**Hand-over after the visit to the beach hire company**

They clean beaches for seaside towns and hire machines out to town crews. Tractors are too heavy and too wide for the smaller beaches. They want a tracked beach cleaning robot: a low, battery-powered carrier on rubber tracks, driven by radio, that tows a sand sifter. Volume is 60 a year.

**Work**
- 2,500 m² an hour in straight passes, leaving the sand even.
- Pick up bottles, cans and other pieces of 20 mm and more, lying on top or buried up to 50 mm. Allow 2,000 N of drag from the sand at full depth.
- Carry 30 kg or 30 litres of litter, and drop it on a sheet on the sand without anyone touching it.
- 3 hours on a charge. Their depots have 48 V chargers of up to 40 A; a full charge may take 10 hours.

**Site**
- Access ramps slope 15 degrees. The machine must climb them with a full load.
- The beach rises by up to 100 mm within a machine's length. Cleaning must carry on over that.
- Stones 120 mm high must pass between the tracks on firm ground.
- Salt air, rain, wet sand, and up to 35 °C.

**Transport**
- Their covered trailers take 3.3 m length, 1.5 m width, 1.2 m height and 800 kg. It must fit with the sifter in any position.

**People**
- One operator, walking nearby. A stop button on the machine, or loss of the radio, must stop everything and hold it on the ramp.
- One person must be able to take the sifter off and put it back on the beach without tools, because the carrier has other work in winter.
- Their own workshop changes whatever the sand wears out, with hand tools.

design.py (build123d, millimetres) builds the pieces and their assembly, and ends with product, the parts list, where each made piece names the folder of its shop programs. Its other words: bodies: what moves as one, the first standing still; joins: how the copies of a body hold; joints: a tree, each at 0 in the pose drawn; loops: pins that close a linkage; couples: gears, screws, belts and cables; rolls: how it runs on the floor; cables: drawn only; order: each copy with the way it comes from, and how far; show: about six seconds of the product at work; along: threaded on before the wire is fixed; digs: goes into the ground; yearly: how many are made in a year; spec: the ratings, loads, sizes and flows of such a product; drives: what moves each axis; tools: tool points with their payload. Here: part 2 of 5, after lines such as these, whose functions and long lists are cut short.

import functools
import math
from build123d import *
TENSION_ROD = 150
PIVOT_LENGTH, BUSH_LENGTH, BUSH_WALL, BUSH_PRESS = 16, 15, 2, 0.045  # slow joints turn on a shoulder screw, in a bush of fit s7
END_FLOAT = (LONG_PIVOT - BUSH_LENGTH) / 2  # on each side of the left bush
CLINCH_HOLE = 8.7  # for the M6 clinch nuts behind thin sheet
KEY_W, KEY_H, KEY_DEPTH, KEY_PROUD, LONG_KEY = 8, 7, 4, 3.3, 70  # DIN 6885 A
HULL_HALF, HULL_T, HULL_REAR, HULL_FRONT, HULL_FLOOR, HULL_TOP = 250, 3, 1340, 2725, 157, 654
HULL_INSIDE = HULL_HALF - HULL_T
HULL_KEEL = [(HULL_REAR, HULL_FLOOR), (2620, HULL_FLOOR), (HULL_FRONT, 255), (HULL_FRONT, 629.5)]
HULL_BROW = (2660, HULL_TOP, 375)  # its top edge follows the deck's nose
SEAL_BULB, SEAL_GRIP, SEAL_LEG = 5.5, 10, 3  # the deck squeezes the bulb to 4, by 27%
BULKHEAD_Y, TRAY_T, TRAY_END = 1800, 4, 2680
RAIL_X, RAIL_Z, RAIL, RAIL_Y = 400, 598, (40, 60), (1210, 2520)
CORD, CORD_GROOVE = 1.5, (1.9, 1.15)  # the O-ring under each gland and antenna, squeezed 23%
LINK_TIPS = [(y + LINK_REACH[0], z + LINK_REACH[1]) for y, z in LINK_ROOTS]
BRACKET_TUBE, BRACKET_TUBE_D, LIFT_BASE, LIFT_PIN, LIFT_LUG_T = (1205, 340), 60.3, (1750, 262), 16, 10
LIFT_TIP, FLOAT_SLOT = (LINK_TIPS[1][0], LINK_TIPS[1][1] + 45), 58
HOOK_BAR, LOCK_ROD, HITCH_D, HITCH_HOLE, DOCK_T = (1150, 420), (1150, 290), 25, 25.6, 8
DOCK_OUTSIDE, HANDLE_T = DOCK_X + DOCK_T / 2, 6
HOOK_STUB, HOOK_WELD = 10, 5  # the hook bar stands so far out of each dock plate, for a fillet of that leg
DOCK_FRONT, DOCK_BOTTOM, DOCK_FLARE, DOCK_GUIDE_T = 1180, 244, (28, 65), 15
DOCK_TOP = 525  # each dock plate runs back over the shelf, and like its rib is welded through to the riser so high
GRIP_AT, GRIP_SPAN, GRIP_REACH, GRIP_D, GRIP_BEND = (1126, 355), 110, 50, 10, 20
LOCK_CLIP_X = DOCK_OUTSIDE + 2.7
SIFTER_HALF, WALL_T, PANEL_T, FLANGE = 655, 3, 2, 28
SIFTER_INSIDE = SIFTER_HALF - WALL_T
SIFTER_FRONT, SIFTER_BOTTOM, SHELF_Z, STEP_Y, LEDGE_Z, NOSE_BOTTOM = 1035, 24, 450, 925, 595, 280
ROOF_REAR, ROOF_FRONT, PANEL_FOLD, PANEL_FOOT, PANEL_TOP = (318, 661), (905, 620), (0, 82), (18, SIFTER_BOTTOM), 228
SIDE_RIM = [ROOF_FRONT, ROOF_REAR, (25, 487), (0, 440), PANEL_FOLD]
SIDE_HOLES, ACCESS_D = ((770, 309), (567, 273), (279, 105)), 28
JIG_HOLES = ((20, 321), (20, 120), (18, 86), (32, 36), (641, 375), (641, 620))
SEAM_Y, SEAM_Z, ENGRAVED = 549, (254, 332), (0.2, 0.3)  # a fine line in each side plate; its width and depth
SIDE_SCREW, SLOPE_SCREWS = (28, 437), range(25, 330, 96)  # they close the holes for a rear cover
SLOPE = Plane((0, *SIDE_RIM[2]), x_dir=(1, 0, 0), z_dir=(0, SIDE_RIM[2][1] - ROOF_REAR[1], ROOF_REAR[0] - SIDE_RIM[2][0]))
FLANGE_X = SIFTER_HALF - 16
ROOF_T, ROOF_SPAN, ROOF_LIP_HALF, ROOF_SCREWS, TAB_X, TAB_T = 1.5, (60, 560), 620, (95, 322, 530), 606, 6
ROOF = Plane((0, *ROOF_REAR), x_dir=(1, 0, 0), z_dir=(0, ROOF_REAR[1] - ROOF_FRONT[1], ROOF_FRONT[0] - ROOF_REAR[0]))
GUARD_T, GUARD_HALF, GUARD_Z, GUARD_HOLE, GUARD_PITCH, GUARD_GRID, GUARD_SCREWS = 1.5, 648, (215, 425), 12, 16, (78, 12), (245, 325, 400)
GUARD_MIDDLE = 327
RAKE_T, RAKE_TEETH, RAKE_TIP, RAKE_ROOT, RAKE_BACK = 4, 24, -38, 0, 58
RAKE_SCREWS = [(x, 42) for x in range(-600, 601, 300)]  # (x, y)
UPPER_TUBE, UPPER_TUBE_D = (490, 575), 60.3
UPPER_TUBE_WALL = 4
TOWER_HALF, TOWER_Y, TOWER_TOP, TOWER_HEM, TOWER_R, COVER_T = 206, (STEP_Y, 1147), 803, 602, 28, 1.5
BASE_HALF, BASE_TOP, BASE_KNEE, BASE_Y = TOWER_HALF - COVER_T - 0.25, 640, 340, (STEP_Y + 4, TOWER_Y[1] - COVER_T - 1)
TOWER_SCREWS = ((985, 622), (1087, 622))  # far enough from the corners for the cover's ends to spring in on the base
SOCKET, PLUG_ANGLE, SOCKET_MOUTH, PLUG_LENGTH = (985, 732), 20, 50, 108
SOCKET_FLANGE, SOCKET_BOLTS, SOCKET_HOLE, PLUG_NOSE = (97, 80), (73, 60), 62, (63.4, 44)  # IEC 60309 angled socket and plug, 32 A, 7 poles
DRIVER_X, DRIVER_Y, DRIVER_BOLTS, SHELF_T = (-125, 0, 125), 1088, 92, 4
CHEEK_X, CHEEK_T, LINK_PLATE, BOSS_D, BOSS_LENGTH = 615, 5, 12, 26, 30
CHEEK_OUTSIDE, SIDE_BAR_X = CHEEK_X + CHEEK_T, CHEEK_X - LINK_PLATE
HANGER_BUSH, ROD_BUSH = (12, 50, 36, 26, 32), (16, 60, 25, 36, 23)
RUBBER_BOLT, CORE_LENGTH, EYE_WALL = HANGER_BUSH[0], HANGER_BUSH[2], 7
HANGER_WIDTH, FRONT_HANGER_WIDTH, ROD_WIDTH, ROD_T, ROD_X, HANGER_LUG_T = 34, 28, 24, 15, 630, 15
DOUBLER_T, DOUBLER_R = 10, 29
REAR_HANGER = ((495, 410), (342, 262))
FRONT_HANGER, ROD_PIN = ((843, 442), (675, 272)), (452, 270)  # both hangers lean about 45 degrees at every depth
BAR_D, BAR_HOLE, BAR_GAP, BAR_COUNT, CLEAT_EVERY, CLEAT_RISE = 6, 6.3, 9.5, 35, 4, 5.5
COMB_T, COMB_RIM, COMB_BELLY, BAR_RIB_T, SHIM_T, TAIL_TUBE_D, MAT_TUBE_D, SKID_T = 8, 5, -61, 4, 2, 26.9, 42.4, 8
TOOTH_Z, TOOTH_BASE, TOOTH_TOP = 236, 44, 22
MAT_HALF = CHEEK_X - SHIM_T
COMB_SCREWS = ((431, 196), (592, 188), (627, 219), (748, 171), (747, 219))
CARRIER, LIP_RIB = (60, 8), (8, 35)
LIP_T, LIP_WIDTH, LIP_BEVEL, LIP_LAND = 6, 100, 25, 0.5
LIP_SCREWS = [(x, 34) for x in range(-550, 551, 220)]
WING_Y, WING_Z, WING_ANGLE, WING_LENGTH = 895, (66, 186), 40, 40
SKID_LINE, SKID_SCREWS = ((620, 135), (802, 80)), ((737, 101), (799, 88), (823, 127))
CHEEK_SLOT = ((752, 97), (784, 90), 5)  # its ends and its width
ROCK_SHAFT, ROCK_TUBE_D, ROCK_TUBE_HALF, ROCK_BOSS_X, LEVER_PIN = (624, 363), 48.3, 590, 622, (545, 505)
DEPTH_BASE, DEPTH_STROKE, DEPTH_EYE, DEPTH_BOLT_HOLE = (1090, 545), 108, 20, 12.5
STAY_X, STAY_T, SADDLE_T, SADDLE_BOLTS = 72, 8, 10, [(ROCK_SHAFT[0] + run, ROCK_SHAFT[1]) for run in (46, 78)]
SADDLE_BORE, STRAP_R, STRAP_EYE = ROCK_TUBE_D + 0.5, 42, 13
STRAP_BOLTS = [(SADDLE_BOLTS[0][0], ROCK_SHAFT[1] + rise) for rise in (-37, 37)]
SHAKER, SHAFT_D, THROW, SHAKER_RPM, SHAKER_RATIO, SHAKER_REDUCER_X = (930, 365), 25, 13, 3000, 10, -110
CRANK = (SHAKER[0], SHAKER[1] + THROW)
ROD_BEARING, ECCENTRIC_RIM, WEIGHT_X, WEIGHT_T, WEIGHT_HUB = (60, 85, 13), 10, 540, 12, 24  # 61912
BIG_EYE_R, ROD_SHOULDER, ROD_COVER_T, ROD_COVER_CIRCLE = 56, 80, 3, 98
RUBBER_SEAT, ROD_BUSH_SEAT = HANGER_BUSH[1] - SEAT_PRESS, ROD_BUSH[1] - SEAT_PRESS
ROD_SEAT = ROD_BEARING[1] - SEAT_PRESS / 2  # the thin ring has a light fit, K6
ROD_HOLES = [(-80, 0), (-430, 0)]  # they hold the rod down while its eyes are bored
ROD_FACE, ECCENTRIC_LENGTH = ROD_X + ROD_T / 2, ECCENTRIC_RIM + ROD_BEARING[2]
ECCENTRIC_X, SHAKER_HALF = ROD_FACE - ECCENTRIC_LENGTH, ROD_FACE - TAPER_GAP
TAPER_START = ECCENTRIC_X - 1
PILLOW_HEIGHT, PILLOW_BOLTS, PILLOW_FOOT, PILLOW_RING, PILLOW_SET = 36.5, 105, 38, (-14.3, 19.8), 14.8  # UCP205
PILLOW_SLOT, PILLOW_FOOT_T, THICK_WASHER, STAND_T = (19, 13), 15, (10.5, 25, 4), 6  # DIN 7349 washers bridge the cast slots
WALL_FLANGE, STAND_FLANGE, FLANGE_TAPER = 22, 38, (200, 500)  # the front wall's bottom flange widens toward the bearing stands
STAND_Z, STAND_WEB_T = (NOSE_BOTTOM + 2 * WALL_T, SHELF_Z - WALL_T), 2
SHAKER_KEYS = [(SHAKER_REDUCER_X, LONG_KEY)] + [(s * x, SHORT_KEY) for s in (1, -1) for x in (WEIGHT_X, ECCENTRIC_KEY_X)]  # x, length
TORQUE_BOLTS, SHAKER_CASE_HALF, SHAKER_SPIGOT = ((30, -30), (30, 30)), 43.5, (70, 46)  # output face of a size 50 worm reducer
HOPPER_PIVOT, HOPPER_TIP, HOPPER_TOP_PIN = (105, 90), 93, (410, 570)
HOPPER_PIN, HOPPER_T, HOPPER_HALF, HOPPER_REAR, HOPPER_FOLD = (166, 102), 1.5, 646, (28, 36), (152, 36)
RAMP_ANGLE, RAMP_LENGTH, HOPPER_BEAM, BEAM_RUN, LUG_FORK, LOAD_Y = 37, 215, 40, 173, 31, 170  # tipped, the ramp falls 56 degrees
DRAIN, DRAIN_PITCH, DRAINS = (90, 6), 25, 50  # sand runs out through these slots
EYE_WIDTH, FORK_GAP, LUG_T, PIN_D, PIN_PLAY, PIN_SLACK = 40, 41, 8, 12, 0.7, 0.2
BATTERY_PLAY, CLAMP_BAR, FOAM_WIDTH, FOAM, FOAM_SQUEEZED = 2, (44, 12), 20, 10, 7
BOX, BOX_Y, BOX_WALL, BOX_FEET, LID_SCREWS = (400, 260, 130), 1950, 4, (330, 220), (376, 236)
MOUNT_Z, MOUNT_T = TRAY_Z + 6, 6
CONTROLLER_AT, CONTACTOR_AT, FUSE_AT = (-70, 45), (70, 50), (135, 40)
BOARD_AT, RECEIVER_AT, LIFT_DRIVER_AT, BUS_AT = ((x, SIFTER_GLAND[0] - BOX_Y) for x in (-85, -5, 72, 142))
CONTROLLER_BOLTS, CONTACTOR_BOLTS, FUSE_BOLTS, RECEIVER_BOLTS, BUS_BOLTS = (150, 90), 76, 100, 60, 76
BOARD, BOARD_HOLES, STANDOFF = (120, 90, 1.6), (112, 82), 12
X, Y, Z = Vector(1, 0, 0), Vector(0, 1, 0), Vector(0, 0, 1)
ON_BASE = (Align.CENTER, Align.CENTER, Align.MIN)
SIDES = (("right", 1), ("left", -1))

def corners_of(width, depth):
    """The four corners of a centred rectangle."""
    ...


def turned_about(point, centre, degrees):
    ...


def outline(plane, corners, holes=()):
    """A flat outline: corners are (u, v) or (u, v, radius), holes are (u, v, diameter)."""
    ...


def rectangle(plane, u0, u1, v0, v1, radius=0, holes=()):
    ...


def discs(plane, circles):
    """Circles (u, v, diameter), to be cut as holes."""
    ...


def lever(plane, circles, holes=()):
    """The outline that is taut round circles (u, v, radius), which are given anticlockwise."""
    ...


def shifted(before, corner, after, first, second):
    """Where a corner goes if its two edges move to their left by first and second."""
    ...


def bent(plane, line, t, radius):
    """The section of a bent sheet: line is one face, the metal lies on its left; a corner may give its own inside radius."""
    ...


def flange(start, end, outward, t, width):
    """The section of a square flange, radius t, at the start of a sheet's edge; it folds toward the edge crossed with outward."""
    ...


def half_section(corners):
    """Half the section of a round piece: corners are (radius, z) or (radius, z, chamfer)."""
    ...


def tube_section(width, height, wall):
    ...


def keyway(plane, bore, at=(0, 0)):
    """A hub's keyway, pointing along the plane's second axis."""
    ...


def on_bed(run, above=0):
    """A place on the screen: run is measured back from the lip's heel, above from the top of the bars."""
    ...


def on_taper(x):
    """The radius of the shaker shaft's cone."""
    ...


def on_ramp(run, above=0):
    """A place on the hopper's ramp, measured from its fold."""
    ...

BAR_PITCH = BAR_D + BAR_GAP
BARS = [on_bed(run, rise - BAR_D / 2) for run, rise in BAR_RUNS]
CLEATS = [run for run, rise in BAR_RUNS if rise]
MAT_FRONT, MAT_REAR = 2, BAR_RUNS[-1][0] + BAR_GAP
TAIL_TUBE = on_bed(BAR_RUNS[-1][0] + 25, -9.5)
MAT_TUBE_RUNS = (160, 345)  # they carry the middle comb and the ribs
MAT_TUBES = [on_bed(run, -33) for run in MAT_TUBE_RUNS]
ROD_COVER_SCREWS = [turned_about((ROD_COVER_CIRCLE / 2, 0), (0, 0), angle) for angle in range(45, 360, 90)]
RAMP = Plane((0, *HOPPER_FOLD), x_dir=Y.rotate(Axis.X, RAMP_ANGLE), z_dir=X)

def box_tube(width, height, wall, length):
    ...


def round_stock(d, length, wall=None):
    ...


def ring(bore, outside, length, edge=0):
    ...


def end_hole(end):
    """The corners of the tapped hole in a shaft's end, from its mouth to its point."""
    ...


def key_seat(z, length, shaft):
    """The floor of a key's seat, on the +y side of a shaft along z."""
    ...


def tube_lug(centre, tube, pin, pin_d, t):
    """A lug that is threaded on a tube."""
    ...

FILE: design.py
def make_bracket_lug():
    """The actuator's pin bears on the far end of a slot, so that a rise in the beach can lift the sifter by 115 on its rake.

    A key reaches the upper links' pivots through the middle hole."""
    tip = Vector(*LIFT_TIP)
    floated = tip + (Vector(*LIFT_BASE) - tip).normalized() * FLOAT_SLOT
    with BuildPart() as lug:
        holes = [(*BRACKET_TUBE, BRACKET_TUBE_D + 0.3), (*LINK_TIPS[1], 24)]
        extrude(lever(Plane.YZ, [(*BRACKET_TUBE, 42), (floated.X, floated.Y, 20), (*LIFT_TIP, 22)], holes), LIFT_LUG_T / 2, both=True)
        with BuildSketch(Plane.YZ):
            SlotCenterPoint((tip + floated) / 2, tip, LIFT_PIN + 0.1)
        extrude(amount=LIFT_LUG_T, both=True, mode=Mode.SUBTRACT)
    return lug.part


def make_lift_lug():
    y, z = LIFT_BASE
    floor = HULL_FLOOR + HULL_T
    with BuildPart() as lug:
        corners = [(BULKHEAD_Y, floor), (BULKHEAD_Y, z + 55), (y - 24, z + 14, 22), (y - 24, floor)]
        extrude(outline(Plane.YZ, corners, [(y, z, LIFT_PIN)]), LIFT_LUG_T / 2, both=True)
    return lug.part


def clevis_pin(d, lug, groove, clip):
    """From under its head; the groove takes a DIN 6799 clip."""
    r, grip = (d - PIN_SLACK) / 2, FORK_GAP + 2 * lug + PIN_PLAY
    with BuildPart() as pin:
        revolve(half_section([(0, -5), (r + 4, -5, 1), (r + 4, 0), (r, 0), (r, grip), (groove / 2, grip), (groove / 2, grip + clip), (r, grip + clip),
                              (r, grip + clip + 5, 1), (0, grip + clip + 5)]), Axis.Z)
    return pin.part


def make_lift_pin():
    return clevis_pin(LIFT_PIN, LIFT_LUG_T, 12, 1.5)


def make_clevis_pin():
    return clevis_pin(PIN_D, LUG_T, 9, 1.3)


def make_dock_plate():
    with BuildPart() as plate:
        corners = [(SIFTER_FRONT, NOSE_BOTTOM + 6), (DOCK_FRONT - 60, DOCK_BOTTOM, 20), (DOCK_FRONT, DOCK_BOTTOM, 4),
                   (DOCK_FRONT, SHELF_Z + 2, 26), (STEP_Y, DOCK_TOP), (STEP_Y, SHELF_Z + 4), (STEP_Y + 4, SHELF_Z),
                   (SIFTER_FRONT, SHELF_Z, 2 * WALL_T)]
        extrude(outline(Plane.YZ, corners, [(*HOOK_BAR, HITCH_D + 0.3), (*LOCK_ROD, HITCH_HOLE)]), DOCK_T / 2, both=True)
    return plate.part


def make_dock_guide():
    """It is welded round a dock plate's front edge, and leads in a bracket that comes 25 aside."""
    wide, long = DOCK_FLARE
    corners = [(0, 0), (DOCK_T, 0), (DOCK_T, -45), (DOCK_T + 8, -45, 4), (wide + 12, long, 4), (wide, long, 4)]
    with BuildPart() as guide:
        extrude(outline(Plane.XY, corners), DOCK_GUIDE_T / 2, both=True)
    return guide.part


def make_dock_rib():
    """It carries a dock plate on from behind the front wall to the upper tube, on which the sifter hangs."""
    (y, z), wall, riser, shelf, neck = UPPER_TUBE, SIFTER_FRONT - WALL_T, STEP_Y - WALL_T, SHELF_Z - WALL_T, SHAKER[1] + 20
    heel, jaw = neck - 60, UPPER_TUBE_D / 2 + 8
    corners = [(wall, heel), (wall, shelf - 5), (wall - 5, shelf), (riser, shelf), (riser, DOCK_TOP), (y, z + jaw), (y, z - jaw),
               (y + 20, z - jaw, 40), (890, neck, 100), (990, neck, 60), (wall - 10, heel, 5)]
    with BuildPart() as rib:
        extrude(outline(Plane.YZ, corners), DOCK_T / 2, both=True)
        extrude(discs(Plane.YZ, [(y, z, UPPER_TUBE_D + 0.3)]), DOCK_T, both=True, mode=Mode.SUBTRACT)
        extrude(lever(Plane.YZ, [(590, 550, 15), (850, 469, 38)]), DOCK_T, both=True, mode=Mode.SUBTRACT)  # to save weight
    return rib.part


def make_hook_bar():
    """It bears in the dock plates' holes and is welded on their outer faces only, since the bracket's hooks lie against the inner ones."""
    return round_stock(HITCH_D, 2 * (DOCK_OUTSIDE + HOOK_STUB))


def make_lock_rod():
    with BuildPart() as rod:
        end = LOCK_CLIP_X + 14
        revolve(half_section([(0, -end), (HITCH_D / 2, -end, 4), (HITCH_D / 2, end, 1), (0, end)]), Axis.Z)
        extrude(discs(Plane.XZ, [(0, -LOCK_CLIP_X, 4.5)]), HITCH_D, both=True, mode=Mode.SUBTRACT)
    return rod.part


def make_lock_handle():
    """Its eye goes over the hook bar's end and the weld round it, which keeps the rod from turning. The rod is welded on its outer face."""
    feet = [(GRIP_AT[0], GRIP_AT[1] + s * GRIP_SPAN / 2, GRIP_D + 2) for _, s in SIDES]
    eye = HITCH_D + 2 * HOOK_WELD + 3
    with BuildPart() as handle:
        holes = [(*LOCK_ROD, HITCH_D + 0.2), (*HOOK_BAR, eye)]
        extrude(lever(Plane.YZ, [(*LOCK_ROD, 22), (*HOOK_BAR, eye / 2 + 10), *feet], holes), HANDLE_T)
    return handle.part


def make_lock_grip():
    """A bow for a whole hand, 45 clear of the handle."""
    half = GRIP_SPAN / 2
    with BuildPart() as grip:
        with BuildLine(Plane.YZ) as bow:
            FilletPolyline((-half, 0), (-half, GRIP_REACH), (half, GRIP_REACH), (half, 0), radius=GRIP_BEND)
        sweep(discs(Plane.XY, [(0, -half, GRIP_D)]), path=bow.wire())
    return grip.part


# ---------------------------------------------------------------- sifter housing
def side_plate():
    """The right one, with its outer face at x = 0 and flanges along top and rear."""
    rim = [(SIFTER_FRONT, 455), *SIDE_RIM, PANEL_FOOT]
    setback = [0] + [2 * WALL_T] * (len(SIDE_RIM) - 1) + [0]
    folds = [shifted(*rim[k:k + 3], setback[k], setback[k + 1]) for k in range(len(SIDE_RIM))]
    corners = [(*PANEL_FOOT, 5), (195, SIFTER_BOTTOM, 40), (560, 243, 200), (740, 271, 500), (SIFTER_FRONT, NOSE_BOTTOM - 2, 5),
               (*rim[0], 15), *folds]
    holes = [(*at, ACCESS_D) for at in (*SIDE_HOLES, ROCK_SHAFT)] + [(*at, 4) for at in JIG_HOLES]
    holes += [(*REAR_HANGER[0], BOSS_D + 0.3), (*HOPPER_PIVOT, 30.3), (*SIDE_SCREW, 6.6)]
    edges = [(Vector(0, *a), Vector(0, *b)) for a, b in zip(folds, folds[1:-1] + [(2 * WALL_T, PANEL_FOLD[1] + 6)])]
    with BuildPart() as plate:
        extrude(outline(Plane.YZ, corners, holes), WALL_T, dir=-X)
        for start, end in edges:
            way = (end - start).normalized()
            extrude(flange(start + way * 3, end, way.cross(X), WALL_T, FLANGE), (end - start).length - 6, dir=way)
        x = FLANGE_X - SIFTER_HALF
        extrude(discs(ROOF, [(x, run, CLINCH_HOLE) for run in ROOF_SCREWS]), 4, both=True, mode=Mode.SUBTRACT)
        extrude(discs(Plane.XZ, [(x, z, 6.6) for z in GUARD_SCREWS]), 4, both=True, mode=Mode.SUBTRACT)
        extrude(discs(SLOPE, [(x, run, 6.6) for run in SLOPE_SCREWS]), 4, both=True, mode=Mode.SUBTRACT)
        extrude(rectangle(Plane.YZ, SEAM_Y - ENGRAVED[0] / 2, SEAM_Y + ENGRAVED[0] / 2, *SEAM_Z), -ENGRAVED[1], mode=Mode.SUBTRACT)
    return plate.part


def make_right_side_plate():
    return side_plate()


def make_left_side_plate():
    return mirror(side_plate(), Plane.YZ)


def make_front_wall():
    edge, (near, far) = SIFTER_FRONT - STAND_FLANGE, FLANGE_TAPER
    steps = [(edge, NOSE_BOTTOM), (SIFTER_FRONT, NOSE_BOTTOM), (SIFTER_FRONT, SHELF_Z), (STEP_Y, SHELF_Z), (STEP_Y, LEDGE_Z),
             (STEP_Y - 50, LEDGE_Z)]
    waist = [(far, edge), (near, SIFTER_FRONT - WALL_FLANGE)]
    with BuildPart() as wall:
        extrude(bent(Plane.YZ, steps, WALL_T, WALL_T), SIFTER_INSIDE, both=True)
        opening = rectangle(Plane.XZ.offset(-STEP_Y), WALL_T - BASE_HALF, BASE_HALF - WALL_T, SHELF_Z - 12, LEDGE_Z + 20, 4)
        extrude(opening, 120, both=True, mode=Mode.SUBTRACT)  # under the roof box
        extrude(outline(Plane.XY.offset(NOSE_BOTTOM), waist + [(-x, y) for x, y in waist[::-1]]), WALL_T, mode=Mode.SUBTRACT)
    return wall.part


def make_rear_panel():
    with BuildPart() as panel:
        extrude(bent(Plane.YZ, [(RAKE_BACK, SIFTER_BOTTOM), PANEL_FOOT, PANEL_FOLD, (0, PANEL_TOP)], PANEL_T, WALL_T), SIFTER_HALF, both=True)
        extrude(discs(Plane.XY.offset(SIFTER_BOTTOM), [(*at, CLINCH_HOLE) for at in RAKE_SCREWS]), 4, both=True, mode=Mode.SUBTRACT)
    return panel.part


def make_rake():
    pitch = (2 * SIFTER_HALF - 30) / (RAKE_TEETH - 1)
    corners = [(SIFTER_HALF + 5, RAKE_BACK, 5), (-SIFTER_HALF - 5, RAKE_BACK, 5), (-SIFTER_HALF - 5, RAKE_ROOT, 30)]
    for k in range(RAKE_TEETH):
        x = (k - (RAKE_TEETH - 1) / 2) * pitch
        corners += [(x - 10, RAKE_TIP, 9), (x + 10, RAKE_TIP, 9)]
        corners += [(x + 21, RAKE_ROOT, 7), (x + pitch - 21, RAKE_ROOT, 7)] if k < RAKE_TEETH - 1 else [(SIFTER_HALF + 5, RAKE_ROOT, 30)]
    with BuildPart() as rake:
        extrude(outline(Plane.XY, corners, [(*at, 6.6) for at in RAKE_SCREWS]), RAKE_T, dir=-Z)
    return rake.part


def make_guard():
    blank = rectangle(Plane.XY, -GUARD_HALF, GUARD_HALF, *GUARD_Z, holes=[(s * FLANGE_X, z, 6.6) for _, s in SIDES for z in GUARD_SCREWS]).face()
    square = Wire.make_rect(GUARD_HOLE, GUARD_HOLE)
    squares = [Pos(0, GUARD_MIDDLE) * place * square for place in GridLocations(GUARD_PITCH, GUARD_PITCH, *GUARD_GRID)]
    with BuildPart() as guard:
        extrude(Face(blank.outer_wire(), blank.inner_wires() + squares), GUARD_T, dir=Z, clean=False)
    return guard.part


def make_roof():
    rear, front = ROOF_SPAN
    with BuildPart() as roof:
        holes = [(s * FLANGE_X, run, 7) for _, s in SIDES for run in ROOF_SCREWS]
        extrude(rectangle(Plane.XY, -SIFTER_INSIDE, SIFTER_INSIDE, rear, front, 3, holes), ROOF_T)
        for y, s, depth in ((rear, -1, 30), (front, 1, 22)):
            start = Vector(-s * ROOF_LIP_HALF, y, ROOF_T)
            extrude(flange(start + X * s * 2 * ROOF_LIP_HALF, start, Y * s, ROOF_T, depth), 2 * ROOF_LIP_HALF, dir=-X * s)
        extrude(discs(Plane.XZ.offset(-rear), [(s * TAB_X, -17, 7) for _, s in SIDES]), 2 * ROOF_T, dir=-Y, mode=Mode.SUBTRACT)
    return roof.part


def make_roof_tab():
    with BuildPart() as tab:
        corners = [(TAB_X - 13, -4, 4), (SIFTER_INSIDE - 4, -4), (SIFTER_INSIDE, -8), (SIFTER_INSIDE, -42), (TAB_X - 13, -30, 8)]
        extrude(outline(Plane.XZ, corners, [(TAB_X, -17, 6)]), TAB_T / 2, both=True)
    return tab.part


def make_upper_tube():
    return round_stock(UPPER_TUBE_D, 2 * SIFTER_INSIDE, UPPER_TUBE_WALL)


def make_hopper_hanger():
    return tube_lug(UPPER_TUBE, UPPER_TUBE_D, HOPPER_TOP_PIN, PIN_D, LUG_T)


def make_pivot_boss():
    """Tapped M12 from z = 0, where a shoulder screw or a rubber bush seats."""
    with BuildPart() as boss:
        revolve(half_section([(0, 27), (6, 24), (6, 0), (BOSS_D / 2, 0, 0.5), (BOSS_D / 2, BOSS_LENGTH, 2), (0, BOSS_LENGTH)]), Axis.Z)
    return boss.part


def make_doubler():  # it leads the moments of both bosses to the upper tube, past the thin side plate
    elbow = REAR_HANGER[0]
    holes = [(*at, BOSS_D + 0.3) for at in (elbow, ROCK_SHAFT)] + [(*UPPER_TUBE, UPPER_TUBE_D + 0.3)]
    with BuildPart() as strap:
        for end in ((*UPPER_TUBE, 26), (*ROCK_SHAFT, DOUBLER_R)):
            extrude(lever(Plane.YZ, [(*elbow, DOUBLER_R), end]), DOUBLER_T / 2, both=True)
        fillet(strap.edges().filter_by(Axis.X).sort_by_distance(Vector(0, *elbow) + (Y + Z) * DOUBLER_R)[0], 40)
        extrude(discs(Plane.YZ, holes), DOUBLER_T, both=True, mode=Mode.SUBTRACT)
    return strap.part


def make_rock_boss():
    length = SIFTER_INSIDE - DOUBLER_T - ROCK_BOSS_X
    with BuildPart() as boss:
        revolve(half_section([(10, 0, 0.5), (25, 0, 1), (25, length, 1), (BOSS_D / 2, length), (BOSS_D / 2, BUSH_LENGTH),
                              (10, BUSH_LENGTH)]), Axis.Z)
    return boss.part


def make_hopper_boss():
    with BuildPart() as boss:
        revolve(half_section([(10, 0, 0.5), (15, 0, 0.5), (15, WALL_T), (35, WALL_T), (35, 28, 1.5), (BOSS_D / 2, 28, 0.5),
                              (BOSS_D / 2, BUSH_LENGTH), (10, BUSH_LENGTH)]), Axis.Z)
    return boss.part


def make_tower_base():  # its sides are welded to both upright faces of the front wall, which take the depth actuator's moment
    rear, front = BASE_Y
    heel = [(rear, SHELF_Z), (rear, LEDGE_Z - 2), (STEP_Y, LEDGE_Z - 6), (STEP_Y, SHELF_Z + 4)]
    knee = [(SIFTER_FRONT, SHELF_Z), (SIFTER_FRONT, BASE_KNEE), (SIFTER_FRONT + 12, BASE_KNEE, 5), (front - 20, SHELF_Z)]
    with BuildPart() as base:
        plan = [(BASE_HALF, rear), (BASE_HALF, front), (-BASE_HALF, front), (-BASE_HALF, rear)]
        extrude(bent(Plane.XY.offset(SHELF_Z), plan, WALL_T, WALL_T), BASE_TOP - SHELF_Z)
        for _, s in SIDES:
            for corners in (heel, knee):
                extrude(outline(Plane.YZ.offset(s * BASE_HALF), corners), WALL_T, dir=-X * s)
        extrude(discs(Plane.YZ, [(*at, CLINCH_HOLE) for at in TOWER_SCREWS]), TOWER_HALF, both=True, mode=Mode.SUBTRACT)
    return base.part


def tower_plate(t, holes):
    x, front = BASE_HALF - WALL_T, BASE_Y[1] - WALL_T
    with BuildPart() as plate:
        extrude(outline(Plane.XY, [(-x, SIFTER_FRONT - 5), (x, SIFTER_FRONT - 5), (x, front, 4), (-x, front, 4)], holes), t)
    return plate.part


def make_tower_floor():
    return tower_plate(WALL_T, [(0, DRIVER_Y, 10)])


def make_driver_shelf():
    return tower_plate(SHELF_T, [(x + k * DRIVER_BOLTS / 2, DRIVER_Y, 4) for x in DRIVER_X for k in (-1, 1)])


def make_tower_cover():  # its rear foot closes the gap to the roof
    rear, front = TOWER_Y
    with BuildPart() as cover:
        section = [(front, TOWER_HEM), (front, TOWER_TOP, TOWER_R), (rear, TOWER_TOP, TOWER_R), (rear, TOWER_HEM), (rear - 40, TOWER_HEM)]
        extrude(bent(Plane.YZ, section, COVER_T, COVER_T), TOWER_HALF - COVER_T, both=True)
    return cover.part

def make_tower_end():
    rear, front = TOWER_Y
    holes = [(SOCKET[0] + y, SOCKET[1] + z, 4.5) for y, z in corners_of(*SOCKET_BOLTS)]
    holes += [(*SOCKET, SOCKET_HOLE)] + [(*at, 7) for at in TOWER_SCREWS]
    with BuildPart() as end:
        corners = [(rear, TOWER_HEM), (front, TOWER_HEM), (front, TOWER_TOP, TOWER_R + COVER_T), (rear, TOWER_TOP, TOWER_R + COVER_T)]
        extrude(outline(Plane.YZ, corners, holes), COVER_T / 2, both=True)
    return end.part


def make_depth_lug():
    (y, z), wall = DEPTH_BASE, BASE_Y[1] - WALL_T
    with BuildPart() as lug:
        floor, shelf = SHELF_Z + WALL_T, BASE_TOP - SHELF_T
        corners = [(wall, floor), (wall, shelf), (wall - 20, shelf), (y - 20, z + 12, 14), (y - 20, z - 12, 14), (wall - 20, floor)]
        extrude(outline(Plane.YZ, corners, [(y, z, DEPTH_BOLT_HOLE)]), LUG_T / 2, both=True)
    return lug.part


def make_eye_sleeve():  # a bolt clamps it between two lugs, and the depth actuator's bushed eye turns on it
    bore, r = DEPTH_BOLT_HOLE / 2, DEPTH_EYE / 2 - 0.02
    with BuildPart() as sleeve:
        revolve(half_section([(bore, 0), (r, 0, 0.5), (r, FORK_GAP, 0.5), (bore, FORK_GAP)]), Axis.Z)
    return sleeve.part


# ---------------------------------------------------------------- screen and its depth
def cheek():
    """The right one, with its inner face at x = 0; the wing at its nose gathers sand from beside it."""
    post = WING_Y - 8
    corners = [(297, 195, 14), (480, 162, 300), (850, 48, 20), (post, WING_Z[0] - 4), (post, WING_Z[1] + 6), (WING_Y + 14, WING_Z[1] + 6, 4),
               (WING_Y + 30, 290, 8), (690, 300, 200), (515, 297, 15), (482, 226, 30), (297, 226, 14)]  # the tail lies under two bushes
    holes = [(*FRONT_HANGER[1], RUBBER_BOLT + 0.5)] + [(*at, 9) for at in (*COMB_SCREWS, *SKID_SCREWS)]
    # The rear window is well rounded under the side bar
    windows = ([(660, 238, 12), (728, 203, 3), (745, 258, 8), (690, 258, 3)], [(752, 191, 3), (816, 160, 3), (816, 266, 3), (775, 266, 3)])
    tip = turned_about((0, WING_Y + WING_LENGTH), (0, WING_Y), -WING_ANGLE)
    with BuildPart() as plate:
        extrude(outline(Plane.YZ, corners, holes), CHEEK_T, dir=X)
        for window in windows:
            extrude(outline(Plane.YZ, window), CHEEK_T, dir=X, mode=Mode.SUBTRACT)
        extrude(lever(Plane.YZ, [(*end, CHEEK_SLOT[2] / 2) for end in CHEEK_SLOT[:2]]), CHEEK_T, dir=X, mode=Mode.SUBTRACT)
        extrude(bent(Plane.XY.offset(WING_Z[0]), [tip, (0, WING_Y), (0, WING_Y - 10)], CHEEK_T, CHEEK_T), WING_Z[1] - WING_Z[0])
        for end, radius in ((-1, 30), (0, 12)):
            free_end = plate.edges().filter_by(lambda e: abs(e.length - CHEEK_T) < 0.01 and e.center().X > 20)
            fillet(free_end.sort_by(Axis.Z)[end], radius)
    return plate.part


def make_right_cheek():
    return cheek()


def make_left_cheek():
    return mirror(cheek(), Plane.YZ)


def make_side_bar():  # it takes the links' bolts, and keeps their moments out of the thin cheek
    with BuildPart() as bar:
        holes = [(*ROD_PIN, ROD_BUSH[0] + 1), (*FRONT_HANGER[1], RUBBER_BOLT)]
        extrude(lever(Plane.YZ, [(*ROD_PIN, 22), (*FRONT_HANGER[1], 20)], holes), LINK_PLATE / 2, both=True)
    return bar.part


def make_hanger_lug():  # it is welded inside the side bar, which leaves room for the rear hanger's long bush
    with BuildPart() as lug:
        for end in ((ROD_PIN[0] + 78, ROD_PIN[1] + 5, 21), (*TAIL_TUBE, 8)):  # its foot on the tail tube holds the side bar against twist
            extrude(lever(Plane.YZ, [(*REAR_HANGER[1], 20), end]), HANGER_LUG_T / 2, both=True)
        holes = [(*REAR_HANGER[1], RUBBER_BOLT), (*ROD_PIN, ROD_BUSH[0] + 1), (*TAIL_TUBE, TAIL_TUBE_D + 0.3)]
        extrude(discs(Plane.YZ, holes), HANGER_LUG_T, both=True, mode=Mode.SUBTRACT)
    return lug.part


def mat_belly():
    """The lower edge of the combs, ribs and shims, from the tail to the nose."""
    front, rear = MAT_TUBE_RUNS
    return [(*on_bed(MAT_REAR, -16), 5), (*on_bed(rear + 18, COMB_BELLY), 25), (*on_bed(front - 18, COMB_BELLY), 25),
            (*on_bed(front - 80, -32), 40), (*on_bed(MAT_FRONT, -25), 5)]


def mat_plate(t, teeth, holes=()):
    """A plate that the bars and the mat's tubes pass through; teeth are the corners of its upper edge, from the nose to the tail."""
    corners = [(*on_bed(MAT_FRONT, COMB_RIM), 4), *teeth, (*on_bed(MAT_REAR, COMB_RIM), 4), *mat_belly()]
    passages = [(*at, BAR_HOLE) for at in BARS] + [(*at, MAT_TUBE_D + 0.3) for at in MAT_TUBES]
    with BuildPart() as plate:
        extrude(outline(Plane.YZ, corners, [*passages, *holes]), t / 2, both=True)
    return plate.part


def make_comb():
    """It has a tooth over each cleat."""
    teeth = []
    for run in CLEATS:
        front, rear = ((*on_bed(run + k * TOOTH_BASE / 2, COMB_RIM), 4) for k in (-1, 1))
        teeth += [front, *[(on_bed(run)[0] + k * TOOTH_TOP / 2, TOOTH_Z, 5) for k in (1, -1)], rear]
    return mat_plate(COMB_T, teeth, [(*at, 8) for at in COMB_SCREWS])


def make_bar_rib():  # it carries the bars halfway between the combs
    hump = ((-BAR_PITCH, 0), (0, CLEAT_RISE + 1), (BAR_PITCH, 0))
    return mat_plate(BAR_RIB_T, [(*on_bed(run + along, COMB_RIM + rise), 10) for run in CLEATS for along, rise in hump])


def make_mat_shim():
    """It fills the mat's play between the cheeks, closes their windows and shuts the bars in; the fitter picks one from 1 to 3 thick."""
    top = [(830, 275, 10), (702, 275, 5), (702, 244, 25), (385, 244, 10), (365, 226, 10)]
    corners = [(*on_bed(MAT_FRONT, 6), 4), *top, (*on_bed(MAT_REAR, 8), 4), *mat_belly()]
    with BuildPart() as shim:
        extrude(outline(Plane.YZ, corners, [(*at, 9) for at in COMB_SCREWS]), SHIM_T / 2, both=True)
    return shim.part


def make_screen_bar():
    """Hard-drawn spring wire: a span bears 680 N and stores 2.4 J without a set. A weld would soften it, so it is bedded in its holes with adhesive."""
    return round_stock(BAR_D, 2 * MAT_HALF - 2)


def make_mat_tube():
    return round_stock(MAT_TUBE_D, 2 * MAT_HALF - 2, 2)


def make_tail_tube():
    return round_stock(TAIL_TUBE_D, 2 * CHEEK_X, 2)


def make_skid():
    """A toothed wear strip under the cheek's edge. Set down, the sifter stands on the two skids and the rake."""
    start, end = (Vector(0, *at) for at in SKID_LINE)
    edge = Plane(start, x_dir=end - start, z_dir=X)
    teeth = [corner for u in range(-30, 220, 36) for corner in ((u, -24), (u + 8, -38, 2), (u + 22, -38, 2), (u + 28, -24))]
    with BuildPart() as skid:
        extrude(outline(edge, [(-40, -4, 4), (-40, -24, 3), *teeth, (220, -24, 3), (210, 62, 10), (186, 62, 10), (160, 18, 20)]), SKID_T / 2, both=True)
        extrude(discs(Plane.YZ, [(*at, 8) for at in SKID_SCREWS]), SKID_T, both=True, mode=Mode.SUBTRACT)
    return skid.part


def make_lip_carrier():
    with BuildPart() as carrier:
        extrude(rectangle(Plane.XY, -CHEEK_X, CHEEK_X, 0, CARRIER[0], holes=[(*at, 8) for at in LIP_SCREWS]), CARRIER[1], dir=-Z)
    return carrier.part


def make_lip_rib():  # on edge under the carrier: the tracks' peak pull on a stone at mid-span gives 290 MPa
    t, depth = LIP_RIB
    with BuildPart() as rib:
        extrude(rectangle(Plane.XZ, -CHEEK_X, CHEEK_X, -CARRIER[1] - depth, -CARRIER[1]), t, dir=Y)
    return rib.part


def make_digging_lip():  # it is bevelled underneath, so that the sand meets one flat face
    with BuildPart() as lip:
        heel = LIP_WIDTH - (LIP_T - LIP_LAND) / math.tan(math.radians(LIP_BEVEL))
        extrude(outline(Plane.YZ, [(0, 0), (heel, 0), (LIP_WIDTH, LIP_T - LIP_LAND), (LIP_WIDTH, LIP_T), (0, LIP_T)]), MAT_HALF, both=True)
        with Locations(*[(*at, LIP_T) for at in LIP_SCREWS]):
            CounterSinkHole(4.5, 9, counter_sink_angle=90)
    return lip.part


def eyed_link(length, width, t, first, second):
    """Its eyes, each (radius, bore), lie at the origin and along -x."""
    with BuildPart() as link:
        with BuildSketch():
            Circle(first[0])
            with Locations((-length, 0)):
                Circle(second[0])
            with Locations((-length / 2, 0)):
                Rectangle(length, width)
        extrude(amount=t / 2, both=True)
        fillet(link.edges().filter_by(Axis.Z).filter_by(lambda e: abs(abs(e.center().Y) - width / 2) < 0.01), 40)
        extrude(discs(Plane.XY, [(0, 0, first[1]), (-length, 0, second[1])]), t, both=True, mode=Mode.SUBTRACT)
    return link.part


def hanger(eyes, width):
    eye = (HANGER_BUSH[1] / 2 + EYE_WALL, RUBBER_SEAT)
    return eyed_link(math.dist(*eyes), width, LINK_PLATE, eye, eye)


def make_rear_hanger():
    return hanger(REAR_HANGER, HANGER_WIDTH)


def make_front_hanger():
    return hanger(FRONT_HANGER, FRONT_HANGER_WIDTH)


def make_rock_tube():
    return round_stock(ROCK_TUBE_D, 2 * ROCK_TUBE_HALF, 4)


def make_rock_plug():
    """From the tube's end: a spigot in the tube, a collar, and a seat for the arm, tapped M12."""
    collar, end = SIDE_BAR_X - ROCK_TUBE_HALF, ROCK_BOSS_X - END_FLOAT - ROCK_TUBE_HALF
    with BuildPart() as plug:
        revolve(half_section([(0, -15), (20, -15, 1), (20, 0), (30, 0, 1), (30, collar, 1), (20, collar), (20, end, 0.5), (6, end), (6, end - 26),
                              (0, end - 29)]), Axis.Z)
    return plug.part


def make_depth_arm():
    (y, z), (tip_y, tip_z) = ROCK_SHAFT, FRONT_HANGER[0]
    low, high, kink = 405, 448, 740
    corners = [(540, low, 5), (y - 36, low, 8), (y - 36, z - 36, 34), (y + 30, z - 36, 34), (y + 66, low, 30), (kink, low, 100),
               (tip_y + 20, tip_z - 17, 18), (tip_y + 20, tip_z + 23, 18), (kink, high, 100), (540, high, 5)]
    with BuildPart() as arm:
        extrude(outline(Plane.YZ, corners, [(y, z, 40.3), (tip_y, tip_z, RUBBER_BOLT)]), LINK_PLATE / 2, both=True)
    return arm.part


def make_depth_lever():
    return tube_lug(ROCK_SHAFT, ROCK_TUBE_D, LEVER_PIN, DEPTH_BOLT_HOLE, LUG_T)


def make_lever_web():
    with BuildPart() as web:
        extrude(rectangle(Plane.XY, -FORK_GAP / 2, FORK_GAP / 2, 50, 120), 2, both=True)
    return web.part


def make_rock_stay():  # it leads the actuator's force from the middle of the rock tube back to the roof box's floor and shelf
    (y, z), wall, floor, shelf = ROCK_SHAFT, BASE_Y[1] - WALL_T, SHELF_Z + WALL_T, BASE_TOP - SHELF_T
    corners = [(y + 28, z - 53, 5), (y + 62, z - 53, 20), (SHAKER[0], SHAKER[1] + 45, 100), (SIFTER_FRONT - 10, floor), (wall, floor),
               (wall, shelf), (wall - 40, shelf), (900, 510, 200), (y + 28, z + 50, 5)]
    holes = [(*at, 11) for at in SADDLE_BOLTS + STRAP_BOLTS]
    with BuildPart() as stay:
        extrude(outline(Plane.YZ, corners, holes), STAY_T / 2, both=True)
        for window in ([(752, 400, 32), (884, 450, 36)], [(972, 495, 32), (1082, 520, 46), (1102, 584, 26)]):  # to save weight
            extrude(lever(Plane.YZ, window), STAY_T, both=True, mode=Mode.SUBTRACT)
    return stay.part


def make_rock_saddle():  # one on each side of the stay, between a strap's legs; they bear the rock tube when the actuator pulls
    (y, z), half = ROCK_SHAFT, ROCK_TUBE_D / 2
    with BuildPart() as saddle:
        extrude(rectangle(Plane.YZ, y + 14, y + 98, z - half, z + half, holes=[(*at, 10.3) for at in SADDLE_BOLTS]), SADDLE_T / 2, both=True)
        extrude(discs(Plane.YZ, [(y, z, SADDLE_BORE)]), SADDLE_T, both=True, mode=Mode.SUBTRACT)
    return saddle.part


def make_rock_strap():  # a saddle's cap; it bears the rock tube when the actuator pushes, against the screen's weight and drag
    y, z = ROCK_SHAFT
    with BuildPart() as strap:
        circles = [(y, z, STRAP_R)] + [(*at, STRAP_EYE) for at in STRAP_BOLTS]
        extrude(lever(Plane.YZ, circles, [(*at, 10.3) for at in STRAP_BOLTS]), SADDLE_T / 2, both=True)
        extrude(lever(Plane.YZ, [(*at, SADDLE_BORE / 2) for at in (ROCK_SHAFT, SADDLE_BOLTS[1])]), SADDLE_T, both=True, mode=Mode.SUBTRACT)
    return strap.part


# ---------------------------------------------------------------- shaker
def make_shaker_shaft():
    with BuildPart() as shaft:
        end = [*end_hole(SHAKER_HALF)[::-1], (on_taper(SHAKER_HALF), SHAKER_HALF), (SHAFT_D / 2, TAPER_START)]
        revolve(half_section(end + [(r, -z) for r, z in end[::-1]]), Axis.Z)
        for z, length in SHAKER_KEYS:
            extrude(key_seat(z, length, SHAFT_D), KEY_H, dir=Y, mode=Mode.SUBTRACT)
    return shaft.part


def make_eccentric():
    """The end bolt draws it onto the shaft's cone with 15 kN, which holds 160 Nm without play; the key times it."""
    seat, length = ROD_BEARING[0] / 2 + 0.005, ECCENTRIC_LENGTH
    with BuildPart() as eccentric:
        revolve(half_section([(0, 0), (seat + 3, 0), (seat + 3, ECCENTRIC_RIM), (seat, ECCENTRIC_RIM), (seat, length, 0.5), (0, length)]), Axis.Z)
        with Locations((0, -THROW)):
            Cone(on_taper(ECCENTRIC_X), on_taper(ROD_FACE), length, align=ON_BASE, mode=Mode.SUBTRACT)
        extrude(keyway(Plane.XY, SHAFT_D, (0, -THROW)), length, mode=Mode.SUBTRACT)
    return eccentric.part


def make_counterweight():
    """It offsets the eccentric and the rod's big end; the screen's own 1300 N shake the whole robot by 0.2 g. A set screw bears on its key."""
    with BuildPart() as weight:
        extrude(lever(Plane.XY, [(0, 0, WEIGHT_HUB), (-32, -44, 20), (32, -44, 20)], [(0, 0, SHAFT_D + 0.03)]), WEIGHT_T / 2, both=True)
        extrude(keyway(Plane.XY, SHAFT_D), WEIGHT_T, both=True, mode=Mode.SUBTRACT)
        extrude(discs(Plane.XZ, [(0, 0, 5)]), WEIGHT_HUB, dir=Y, mode=Mode.SUBTRACT)
    return weight.part


def make_shaker_rod():
    """Its bearing's outer ring lies between a shoulder and the cover."""
    small_eye = (ROD_BUSH[1] / 2 + EYE_WALL, ROD_BUSH_SEAT)
    with BuildPart() as rod:
        add(eyed_link(math.dist(CRANK, ROD_PIN), ROD_WIDTH, ROD_T, (BIG_EYE_R, ROD_SHOULDER), small_eye))
        extrude(discs(Plane.XY.offset(ROD_T / 2), [(0, 0, ROD_SEAT)]), -ROD_BEARING[2], mode=Mode.SUBTRACT)
        holes = [(*at, 6.6) for at in ROD_HOLES] + [(*at, 5) for at in ROD_COVER_SCREWS]
        extrude(discs(Plane.XY, holes), ROD_T, both=True, mode=Mode.SUBTRACT)
    return rod.part


def make_rod_cover():
    with BuildPart() as cover:
        Cylinder(BIG_EYE_R, ROD_COVER_T, align=ON_BASE)
        extrude(discs(Plane.XY, [(0, 0, ROD_SHOULDER)] + [(*at, 5.5) for at in ROD_COVER_SCREWS]), ROD_COVER_T, mode=Mode.SUBTRACT)
    return cover.part


def make_bearing_stand():  # its upper leg is welded under the shelf, its lower one to the wall at the flange
    face, wall, z, (low, high) = SHAKER[0] + PILLOW_HEIGHT, SIFTER_FRONT - WALL_T, SHAKER[1], STAND_Z
    with BuildPart() as stand:
        extrude(bent(Plane.YZ, [(wall - 4, high), (face, high), (face, low), (wall, low)], STAND_T, STAND_T), PILLOW_FOOT / 2, both=True)
        extrude(discs(Plane.XZ.offset(-face), [(0, z + k * PILLOW_BOLTS / 2, 11) for k in (-1, 1)]), STAND_T, both=True, mode=Mode.SUBTRACT)
    return stand.part


def make_stand_web():  # it keeps a bearing stand square, and leaves its inner side open for the nuts
    face, wall, low, high = SHAKER[0] + PILLOW_HEIGHT + STAND_T, SIFTER_FRONT - WALL_T, STAND_Z[0] + STAND_T, STAND_Z[1] - STAND_T
    with BuildPart() as web:
        corners = [(wall, low), (wall, high), (face, high, STAND_T + 0.5), (face, low, STAND_T + 0.5)]
        extrude(outline(Plane.YZ, corners), STAND_WEB_T / 2, both=True)
    return web.part


def make_torque_plate():
    (y, z), wall = SHAKER, SIFTER_FRONT - WALL_T
    with BuildPart() as plate:
        corners = [(wall, z - 60), (wall, z + 60), (y + 17, z + 45, 10), (y + 17, z - 45, 10)]
        extrude(outline(Plane.YZ, corners, [(y + u, z + v, 9) for u, v in TORQUE_BOLTS]), 3, both=True)
        extrude(discs(Plane.YZ, [(y, z, SHAKER_SPIGOT[0] + 1)]), 3, both=True, mode=Mode.SUBTRACT)  # clear of the reducer's spigot
    return plate.part


# ---------------------------------------------------------------- hopper
def make_hopper_floor():
    with BuildPart() as floor:
        extrude(bent(Plane.YZ, [HOPPER_REAR, HOPPER_FOLD, on_ramp(RAMP_LENGTH)], HOPPER_T, HOPPER_T), HOPPER_HALF, both=True)
        with BuildSketch(Plane.XY.offset(HOPPER_FOLD[1])):
            with Locations((0, (HOPPER_REAR[0] + HOPPER_FOLD[0]) / 2)), GridLocations(DRAIN_PITCH, 0, DRAINS, 1):
                SlotOverall(*DRAIN, rotation=90)
        extrude(amount=HOPPER_T, mode=Mode.SUBTRACT)
        for _, s in SIDES:  # the lugs reach through to the beam
            slot = rectangle(RAMP.offset(s * (FORK_GAP + LUG_T) / 2), BEAM_RUN - LUG_FORK - 0.2, BEAM_RUN + LUG_FORK + 0.2, -1, 3)
            extrude(slot, LUG_T / 2 + 0.2, both=True, mode=Mode.SUBTRACT)
    return floor.part


def make_hopper_end():
    under = -HOPPER_BEAM - 3
    with BuildPart() as end:
        corners = [(*HOPPER_REAR, 3), (*HOPPER_FOLD, 3), (*on_ramp(70), 20), (*on_ramp(BEAM_RUN - HOPPER_BEAM / 2, under), 10),
                   (*on_ramp(BEAM_RUN + HOPPER_BEAM / 2 + 4, under), 6), (*on_ramp(RAMP_LENGTH + 4, 6), 3), (75, 125, 30), (HOPPER_REAR[0], 80, 20)]
        extrude(outline(Plane.YZ, corners, [(*HOPPER_PIVOT, BOSS_D + 0.3)]), WALL_T / 2, both=True)
    return end.part


def make_hopper_beam():
    """It lies under the ramp, so that nothing crosses the litter's way out."""
    return box_tube(HOPPER_BEAM, HOPPER_BEAM, 2, 2 * HOPPER_HALF)


def make_hopper_lug():
    """Its fork straddles the beam. Its pin lies so near the pivot that the swinging actuator stays clear of the shaking screen's tail."""
    run, above, _ = RAMP.to_local_coords(Vector(0, *HOPPER_PIN))
    rear, front, gap = BEAM_RUN - LUG_FORK, BEAM_RUN + LUG_FORK, HOPPER_BEAM / 2 + 0.2
    corners = [(rear, HOPPER_T + 2), (rear, -30, 4), (BEAM_RUN - gap, -30), (BEAM_RUN - gap, 0), (BEAM_RUN + gap, 0), (BEAM_RUN + gap, -30),
               (front, -30, 4), (front, 12, 10), (run - 14, above + 24, 18), (run - 34, HOPPER_T + 2, 4)]
    with BuildPart() as lug:
        extrude(outline(RAMP, corners, [(run, above, PIN_D)]), LUG_T / 2, both=True)
    return lug.part


# ---------------------------------------------------------------- control box
UNIT_SCREWS = {  # (x, y) on the mounting plate, M4
    "Drive controller": [(CONTROLLER_AT[0] + x, CONTROLLER_AT[1] + y) for x, y in corners_of(*CONTROLLER_BOLTS)],
    "Contactor": [(CONTACTOR_AT[0], CONTACTOR_AT[1] + k * CONTACTOR_BOLTS / 2) for k in (-1, 1)],
    "Fuse holder": [(FUSE_AT[0], FUSE_AT[1] + k * FUSE_BOLTS / 2) for k in (-1, 1)],
    "Motor driver": [(LIFT_DRIVER_AT[0] + k * DRIVER_BOLTS / 2, LIFT_DRIVER_AT[1]) for k in (-1, 1)],
    "Receiver": [(RECEIVER_AT[0], RECEIVER_AT[1] + k * RECEIVER_BOLTS / 2) for k in (-1, 1)],
    "Bus block": [(BUS_AT[0], BUS_AT[1] + k * BUS_BOLTS / 2) for k in (-1, 1)],
}
BOARD_POSTS = [(BOARD_AT[0] + x, BOARD_AT[1] + y) for x, y in corners_of(*BOARD_HOLES)]


def make_mounting_plate():
    holes = [(*at, 4) for screws in UNIT_SCREWS.values() for at in screws] + [(*at, 4.2) for at in BOARD_POSTS] + [(*at, 6.6)
            for at in corners_of(*BOX_FEET)]
    with BuildPart() as plate:
        extrude(rectangle(Plane.XY, -177, 177, -122, 122, 6, holes), MOUNT_T)
    return plate.part


def make_control_board():
    width, depth, t = BOARD
    with BuildPart() as board:
        extrude(rectangle(Plane.XY, -width / 2, width / 2, -depth / 2, depth / 2, holes=[(*at, 3.2) for at in corners_of(*BOARD_HOLES)]), t)
    return board.part


# ---------------------------------------------------------------- standard parts
PITCH = {3: 0.5, 4: 0.7, 5: 0.8, 6: 1, 8: 1.25, 10: 1.5, 12: 1.75, 16: 2, 20: 2.5}
HEXAGON = {4: (7, 2.8, 3.2), 6: (10, 4, 5.2), 8: (13, 5.3, 6.8), 10: (16, 6.4, 8.4), 12: (18, 7.5, 10.8), 16: (24, 10, 14.8),
           20: (30, 12.5, 18)}  # flats, head, nut
NYLOCK_HEIGHT = {4: 5, 6: 7, 10: 11.4, 12: 14.4, 20: 24}
SHOULDER = {16: (24, 11, 12, 18), 20: (30, 14, 16, 22)}  # head, its height, thread, its length, as in ISO 7379


def hexagon(plane, flats):
    with BuildSketch(plane) as sketch:
        RegularPolygon(flats / 2, 6, major_radius=False)
    return sketch.sketch


def hex_bolt(d, length):
    flats, head, _ = HEXAGON[d]
    with BuildPart() as bolt:
        extrude(hexagon(Plane.XY, flats), head)
        revolve(half_section([(0, 0), (0.6 * flats, 0), (0.6 * flats, head, 0.1 * flats), (0, head)]), Axis.Z, mode=Mode.INTERSECT)
        revolve(half_section([(0, 0), (0, -length), (d / 2, -length, 0.6), (d / 2, 0)]), Axis.Z)
    return bolt.part


def socket_screw(profile, key, depth):
    top = max(corner[1] for corner in profile)
    with BuildPart() as screw:
        revolve(half_section(profile), Axis.Z)
        extrude(hexagon(Plane.XY.offset(top), key), -depth, mode=Mode.SUBTRACT)
    return screw.part


def cap_screw(d, length):
    head, key = {3: (5.5, 2.5), 4: (7, 3), 6: (10, 5), 8: (13, 6)}[d]
    return socket_screw([(0, -length), (d / 2, -length, 0.4), (d / 2, 0), (head / 2, 0), (head / 2, d, d / 10), (0, d)], key, 0.55 * d)


def button_screw(d, length):
    r, high = {5: 9.5, 6: 10.5, 8: 14}[d] / 2, 0.55 * d
    return socket_screw([(0, -length), (d / 2, -length, 0.6), (d / 2, 0), (r, 0), (r, 0.2 * high), (0.75 * r, 0.7 * high), (0.48 * r, high),
                         (0, high)], 2 * d / 3, 0.35 * d)


def countersunk_screw(d, length):
    return socket_screw([(0, -length), (d / 2, -length, 0.6), (d / 2, -0.62 * d), (1.12 * d, 0), (0, 0)], 5, 3)


def shoulder_screw(d, length=PIVOT_LENGTH):
    head, high, thread, reach = SHOULDER[d]
    r, seat = d / 2 - 0.02, -length
    return socket_screw([(0, seat - reach), (thread / 2, seat - reach, 0.8), (thread / 2, seat), (r, seat), (r, 0), (head / 2, 0),
                         (head / 2, high, 1), (0, high)], d / 2, high / 2)


def set_screw(d, length):
    return socket_screw([(0, -length), (d / 2, -length, 0.6), (d / 2, 0), (0, 0)], d / 2, 2)


def nut(d):
    flats, _, high = HEXAGON[d]
    with BuildPart() as part:
        extrude(hexagon(Plane.XY, flats), high)
        with Locations((0, 0, high)):
            Cone(0.47 * flats, 0.4 * flats, NYLOCK_HEIGHT[d] - high, align=ON_BASE)
        Cylinder(d / 2, 4 * d, mode=Mode.SUBTRACT)
    return part.part


def plain_nut(d, high):
    with BuildPart() as part:
        extrude(hexagon(Plane.XY, HEXAGON[d][0]), high)
        Cylinder(d / 2, 4 * d, mode=Mode.SUBTRACT)
    return part.part


def make_clinch_nut():
    with BuildPart() as part:
        revolve(half_section([(3, -0.9), (CLINCH_HOLE / 2, -0.9), (CLINCH_HOLE / 2, 0), (5.5, 0), (5.5, 4), (3, 4)]), Axis.Z)
    return part.part


def make_tension_rod():
    with BuildPart() as rod:
        revolve(half_section([(0, -TENSION_ROD), (8, -TENSION_ROD, 0.6), (8, 0), (0, 0)]), Axis.Z)
    return rod.part


def bush(bore):
    return ring(bore, bore + 2 * BUSH_WALL + BUSH_PRESS, BUSH_LENGTH, 0.4)


def rubber_shell(size):
    _, outside, _, core, rubber = size
    with BuildPart() as shell:
        Cylinder(outside / 2 + 0.015, rubber)
        chamfer(shell.edges().filter_by(GeomType.CIRCLE), 0.5)
        Cylinder(core / 2 + 0.05, rubber, mode=Mode.SUBTRACT)
        Cylinder(core / 2 + 1.05, rubber / 2 + 0.1, mode=Mode.SUBTRACT)
    return shell.part


def rubber_core(size):
    bolt, _, length, d, rubber = size
    with BuildPart() as core:
        Cylinder(d / 2, length)
        Cylinder(d / 2 + 1, rubber / 2)
        Cylinder(bolt / 2 + 0.1, length, mode=Mode.SUBTRACT)
    return core.part


def bearing_ring(size, outer, balls=True):
    """The inner ring carries the row of balls, which runs in the outer ring's groove."""
    bore, outside, width = size
    split, play = (bore + 0.32 * (outside - bore)) / 2, 0.05 * outer
    race = [(split + play, 0), (split + play, width)]
    if balls:
        row = [(split + play, 0.25 * width - play), (split + play + 0.2 * (outside - bore), 0.25 * width - play)]
        race[1:1] = row + [(r, width - z) for r, z in row[::-1]]
    with BuildPart() as part:
        revolve(half_section(race + ([(outside / 2, width, 0.3), (outside / 2, 0, 0.3)] if outer else [(bore / 2, width), (bore / 2, 0)])), Axis.Z)
    return part.part


def parallel_key(length):
    with BuildPart() as key:
        with BuildSketch():
            SlotOverall(length, KEY_W)
        extrude(amount=KEY_H)
    return key.part


def e_clip(groove, outside, t):
    with BuildPart() as clip:
        Cylinder(outside / 2, t, align=ON_BASE)
        Cylinder(groove / 2, t, align=ON_BASE, mode=Mode.SUBTRACT)
        extrude(outline(Plane.XY, [(0, -0.42 * groove), (outside, -0.42 * groove), (outside, 0.42 * groove), (0, 0.42 * groove)]), t,
                mode=Mode.SUBTRACT)
    return clip.part


def make_r_clip():
    r = HITCH_D / 2 + 2
    with BuildPart() as clip:
        with BuildLine() as wire:
            Line((0, -24), (0, 28))
            ThreePointArc((0, 28), (r / 2, 28 + r / 2), (r, 28))
            Line((r, 28), (r, -16))
        with BuildSketch(Plane.XZ.offset(24)):
            Circle(2)
        sweep(path=wire.wire())
    return clip.part


def o_ring(bore):
    with BuildPart() as part:
        Torus((bore + CORD) / 2, CORD / 2)
    return part.part


def gland(thread, cable):
    """A cable gland whose thread points to -z."""
    with BuildPart() as part:
        extrude(hexagon(Plane.XY, thread + 5), 6)
        extrude(discs(Plane.XY, [(0, 0, thread + 2 * CORD_GROOVE[0])]), CORD_GROOVE[1], mode=Mode.SUBTRACT)
        revolve(half_section([(0, -10), (thread / 2, -10), (thread / 2, 6), (thread / 2 + 1, 6), (thread / 2 + 1, 22, 2), (0, 22)]), Axis.Z)
        Cylinder(cable / 2 + 0.1, 50, mode=Mode.SUBTRACT)
    return part.part


def gland_nut(thread):
    with BuildPart() as part:
        extrude(hexagon(Plane.XY, thread + 5), 5)
        Cylinder(thread / 2, 12, mode=Mode.SUBTRACT)
    return part.part


def make_grommet():
    with BuildPart() as grommet:
        revolve(half_section([(13, -5, 1), (24, -5, 1), (24, -2), (22, -2), (22, 2), (24, 2), (24, 5, 1), (13, 5, 1)]), Axis.Z)
    return grommet.part


def make_rail_cap():
    with BuildPart() as cap:
        with BuildSketch():
            RectangleRounded(*RAIL, 4)
        extrude(amount=5)
        fillet(cap.edges().group_by(Axis.Z)[-1], 2)
        extrude(tube_section(RAIL[0] - 4, RAIL[1] - 4, 2), -14)
    return cap.part

def make_deck_seal():
    """It is pushed over the top edge of the battery room; its bulb is drawn unsqueezed."""
    def walls(plane, more):
        return rectangle(plane, -HULL_HALF - more, HULL_HALF + more, BULKHEAD_Y - more, HULL_FRONT + more)

    brow = Vector(*HULL_BROW[:2])
    edge = [(BULKHEAD_Y - 10, HULL_TOP), HULL_BROW, tuple(brow + (Vector(*HULL_KEEL[-1]) - brow) * 1.2)[:2]]
    base = Plane.XY.offset(HULL_TOP - 50)
    with BuildPart() as legs:
        extrude(bent(Plane.YZ, [edge[2], (*edge[1][:2], edge[1][2] - SEAL_GRIP), edge[0]], SEAL_GRIP, 0), HULL_HALF + SEAL_LEG, both=True)
        for _, s in SIDES:
            extrude(rectangle(base, s * HULL_INSIDE, s * HULL_HALF, HULL_REAR, HULL_FRONT), 60, mode=Mode.SUBTRACT)
        for y in (BULKHEAD_Y, HULL_FRONT - HULL_T):  # its jaws are a little closer than the sheet is thick
            extrude(rectangle(base, -HULL_INSIDE, HULL_INSIDE, y + 0.15, y + HULL_T - 0.15), 60, mode=Mode.SUBTRACT)
    with BuildPart() as seal:
        extrude(bent(Plane.YZ, edge, SEAL_BULB, 0), HULL_HALF + SEAL_LEG, both=True)
        add(legs.part)
        extrude(rectangle(Plane.XY.offset(HULL_KEEL[-1][1]), -HULL_INSIDE, HULL_INSIDE, HULL_FRONT - HULL_T, HULL_FRONT), 2)
        extrude(walls(base, SEAL_LEG), 60, mode=Mode.INTERSECT)
        extrude(walls(base, -HULL_T - SEAL_LEG), 60, mode=Mode.SUBTRACT)
    return seal.part


def make_battery_pad():
    with BuildPart() as pad:
        extrude(rectangle(Plane.XY, -FOAM_WIDTH / 2, FOAM_WIDTH / 2, -250, 250), -FOAM)
    return pad.part


def make_cable_clip():
    with BuildPart() as clip:
        extrude(rectangle(Plane.XZ, 0, 2, -60, 12), 12, both=True)
        extrude(discs(Plane.XZ, [(14, -60, 28)]), 12, both=True)
        extrude(discs(Plane.XZ, [(14, -60, 24)]), 12, both=True, mode=Mode.SUBTRACT)
        extrude(discs(Plane.YZ, [(0, 0, 11)]), 3, both=True, mode=Mode.SUBTRACT)
    return clip.part
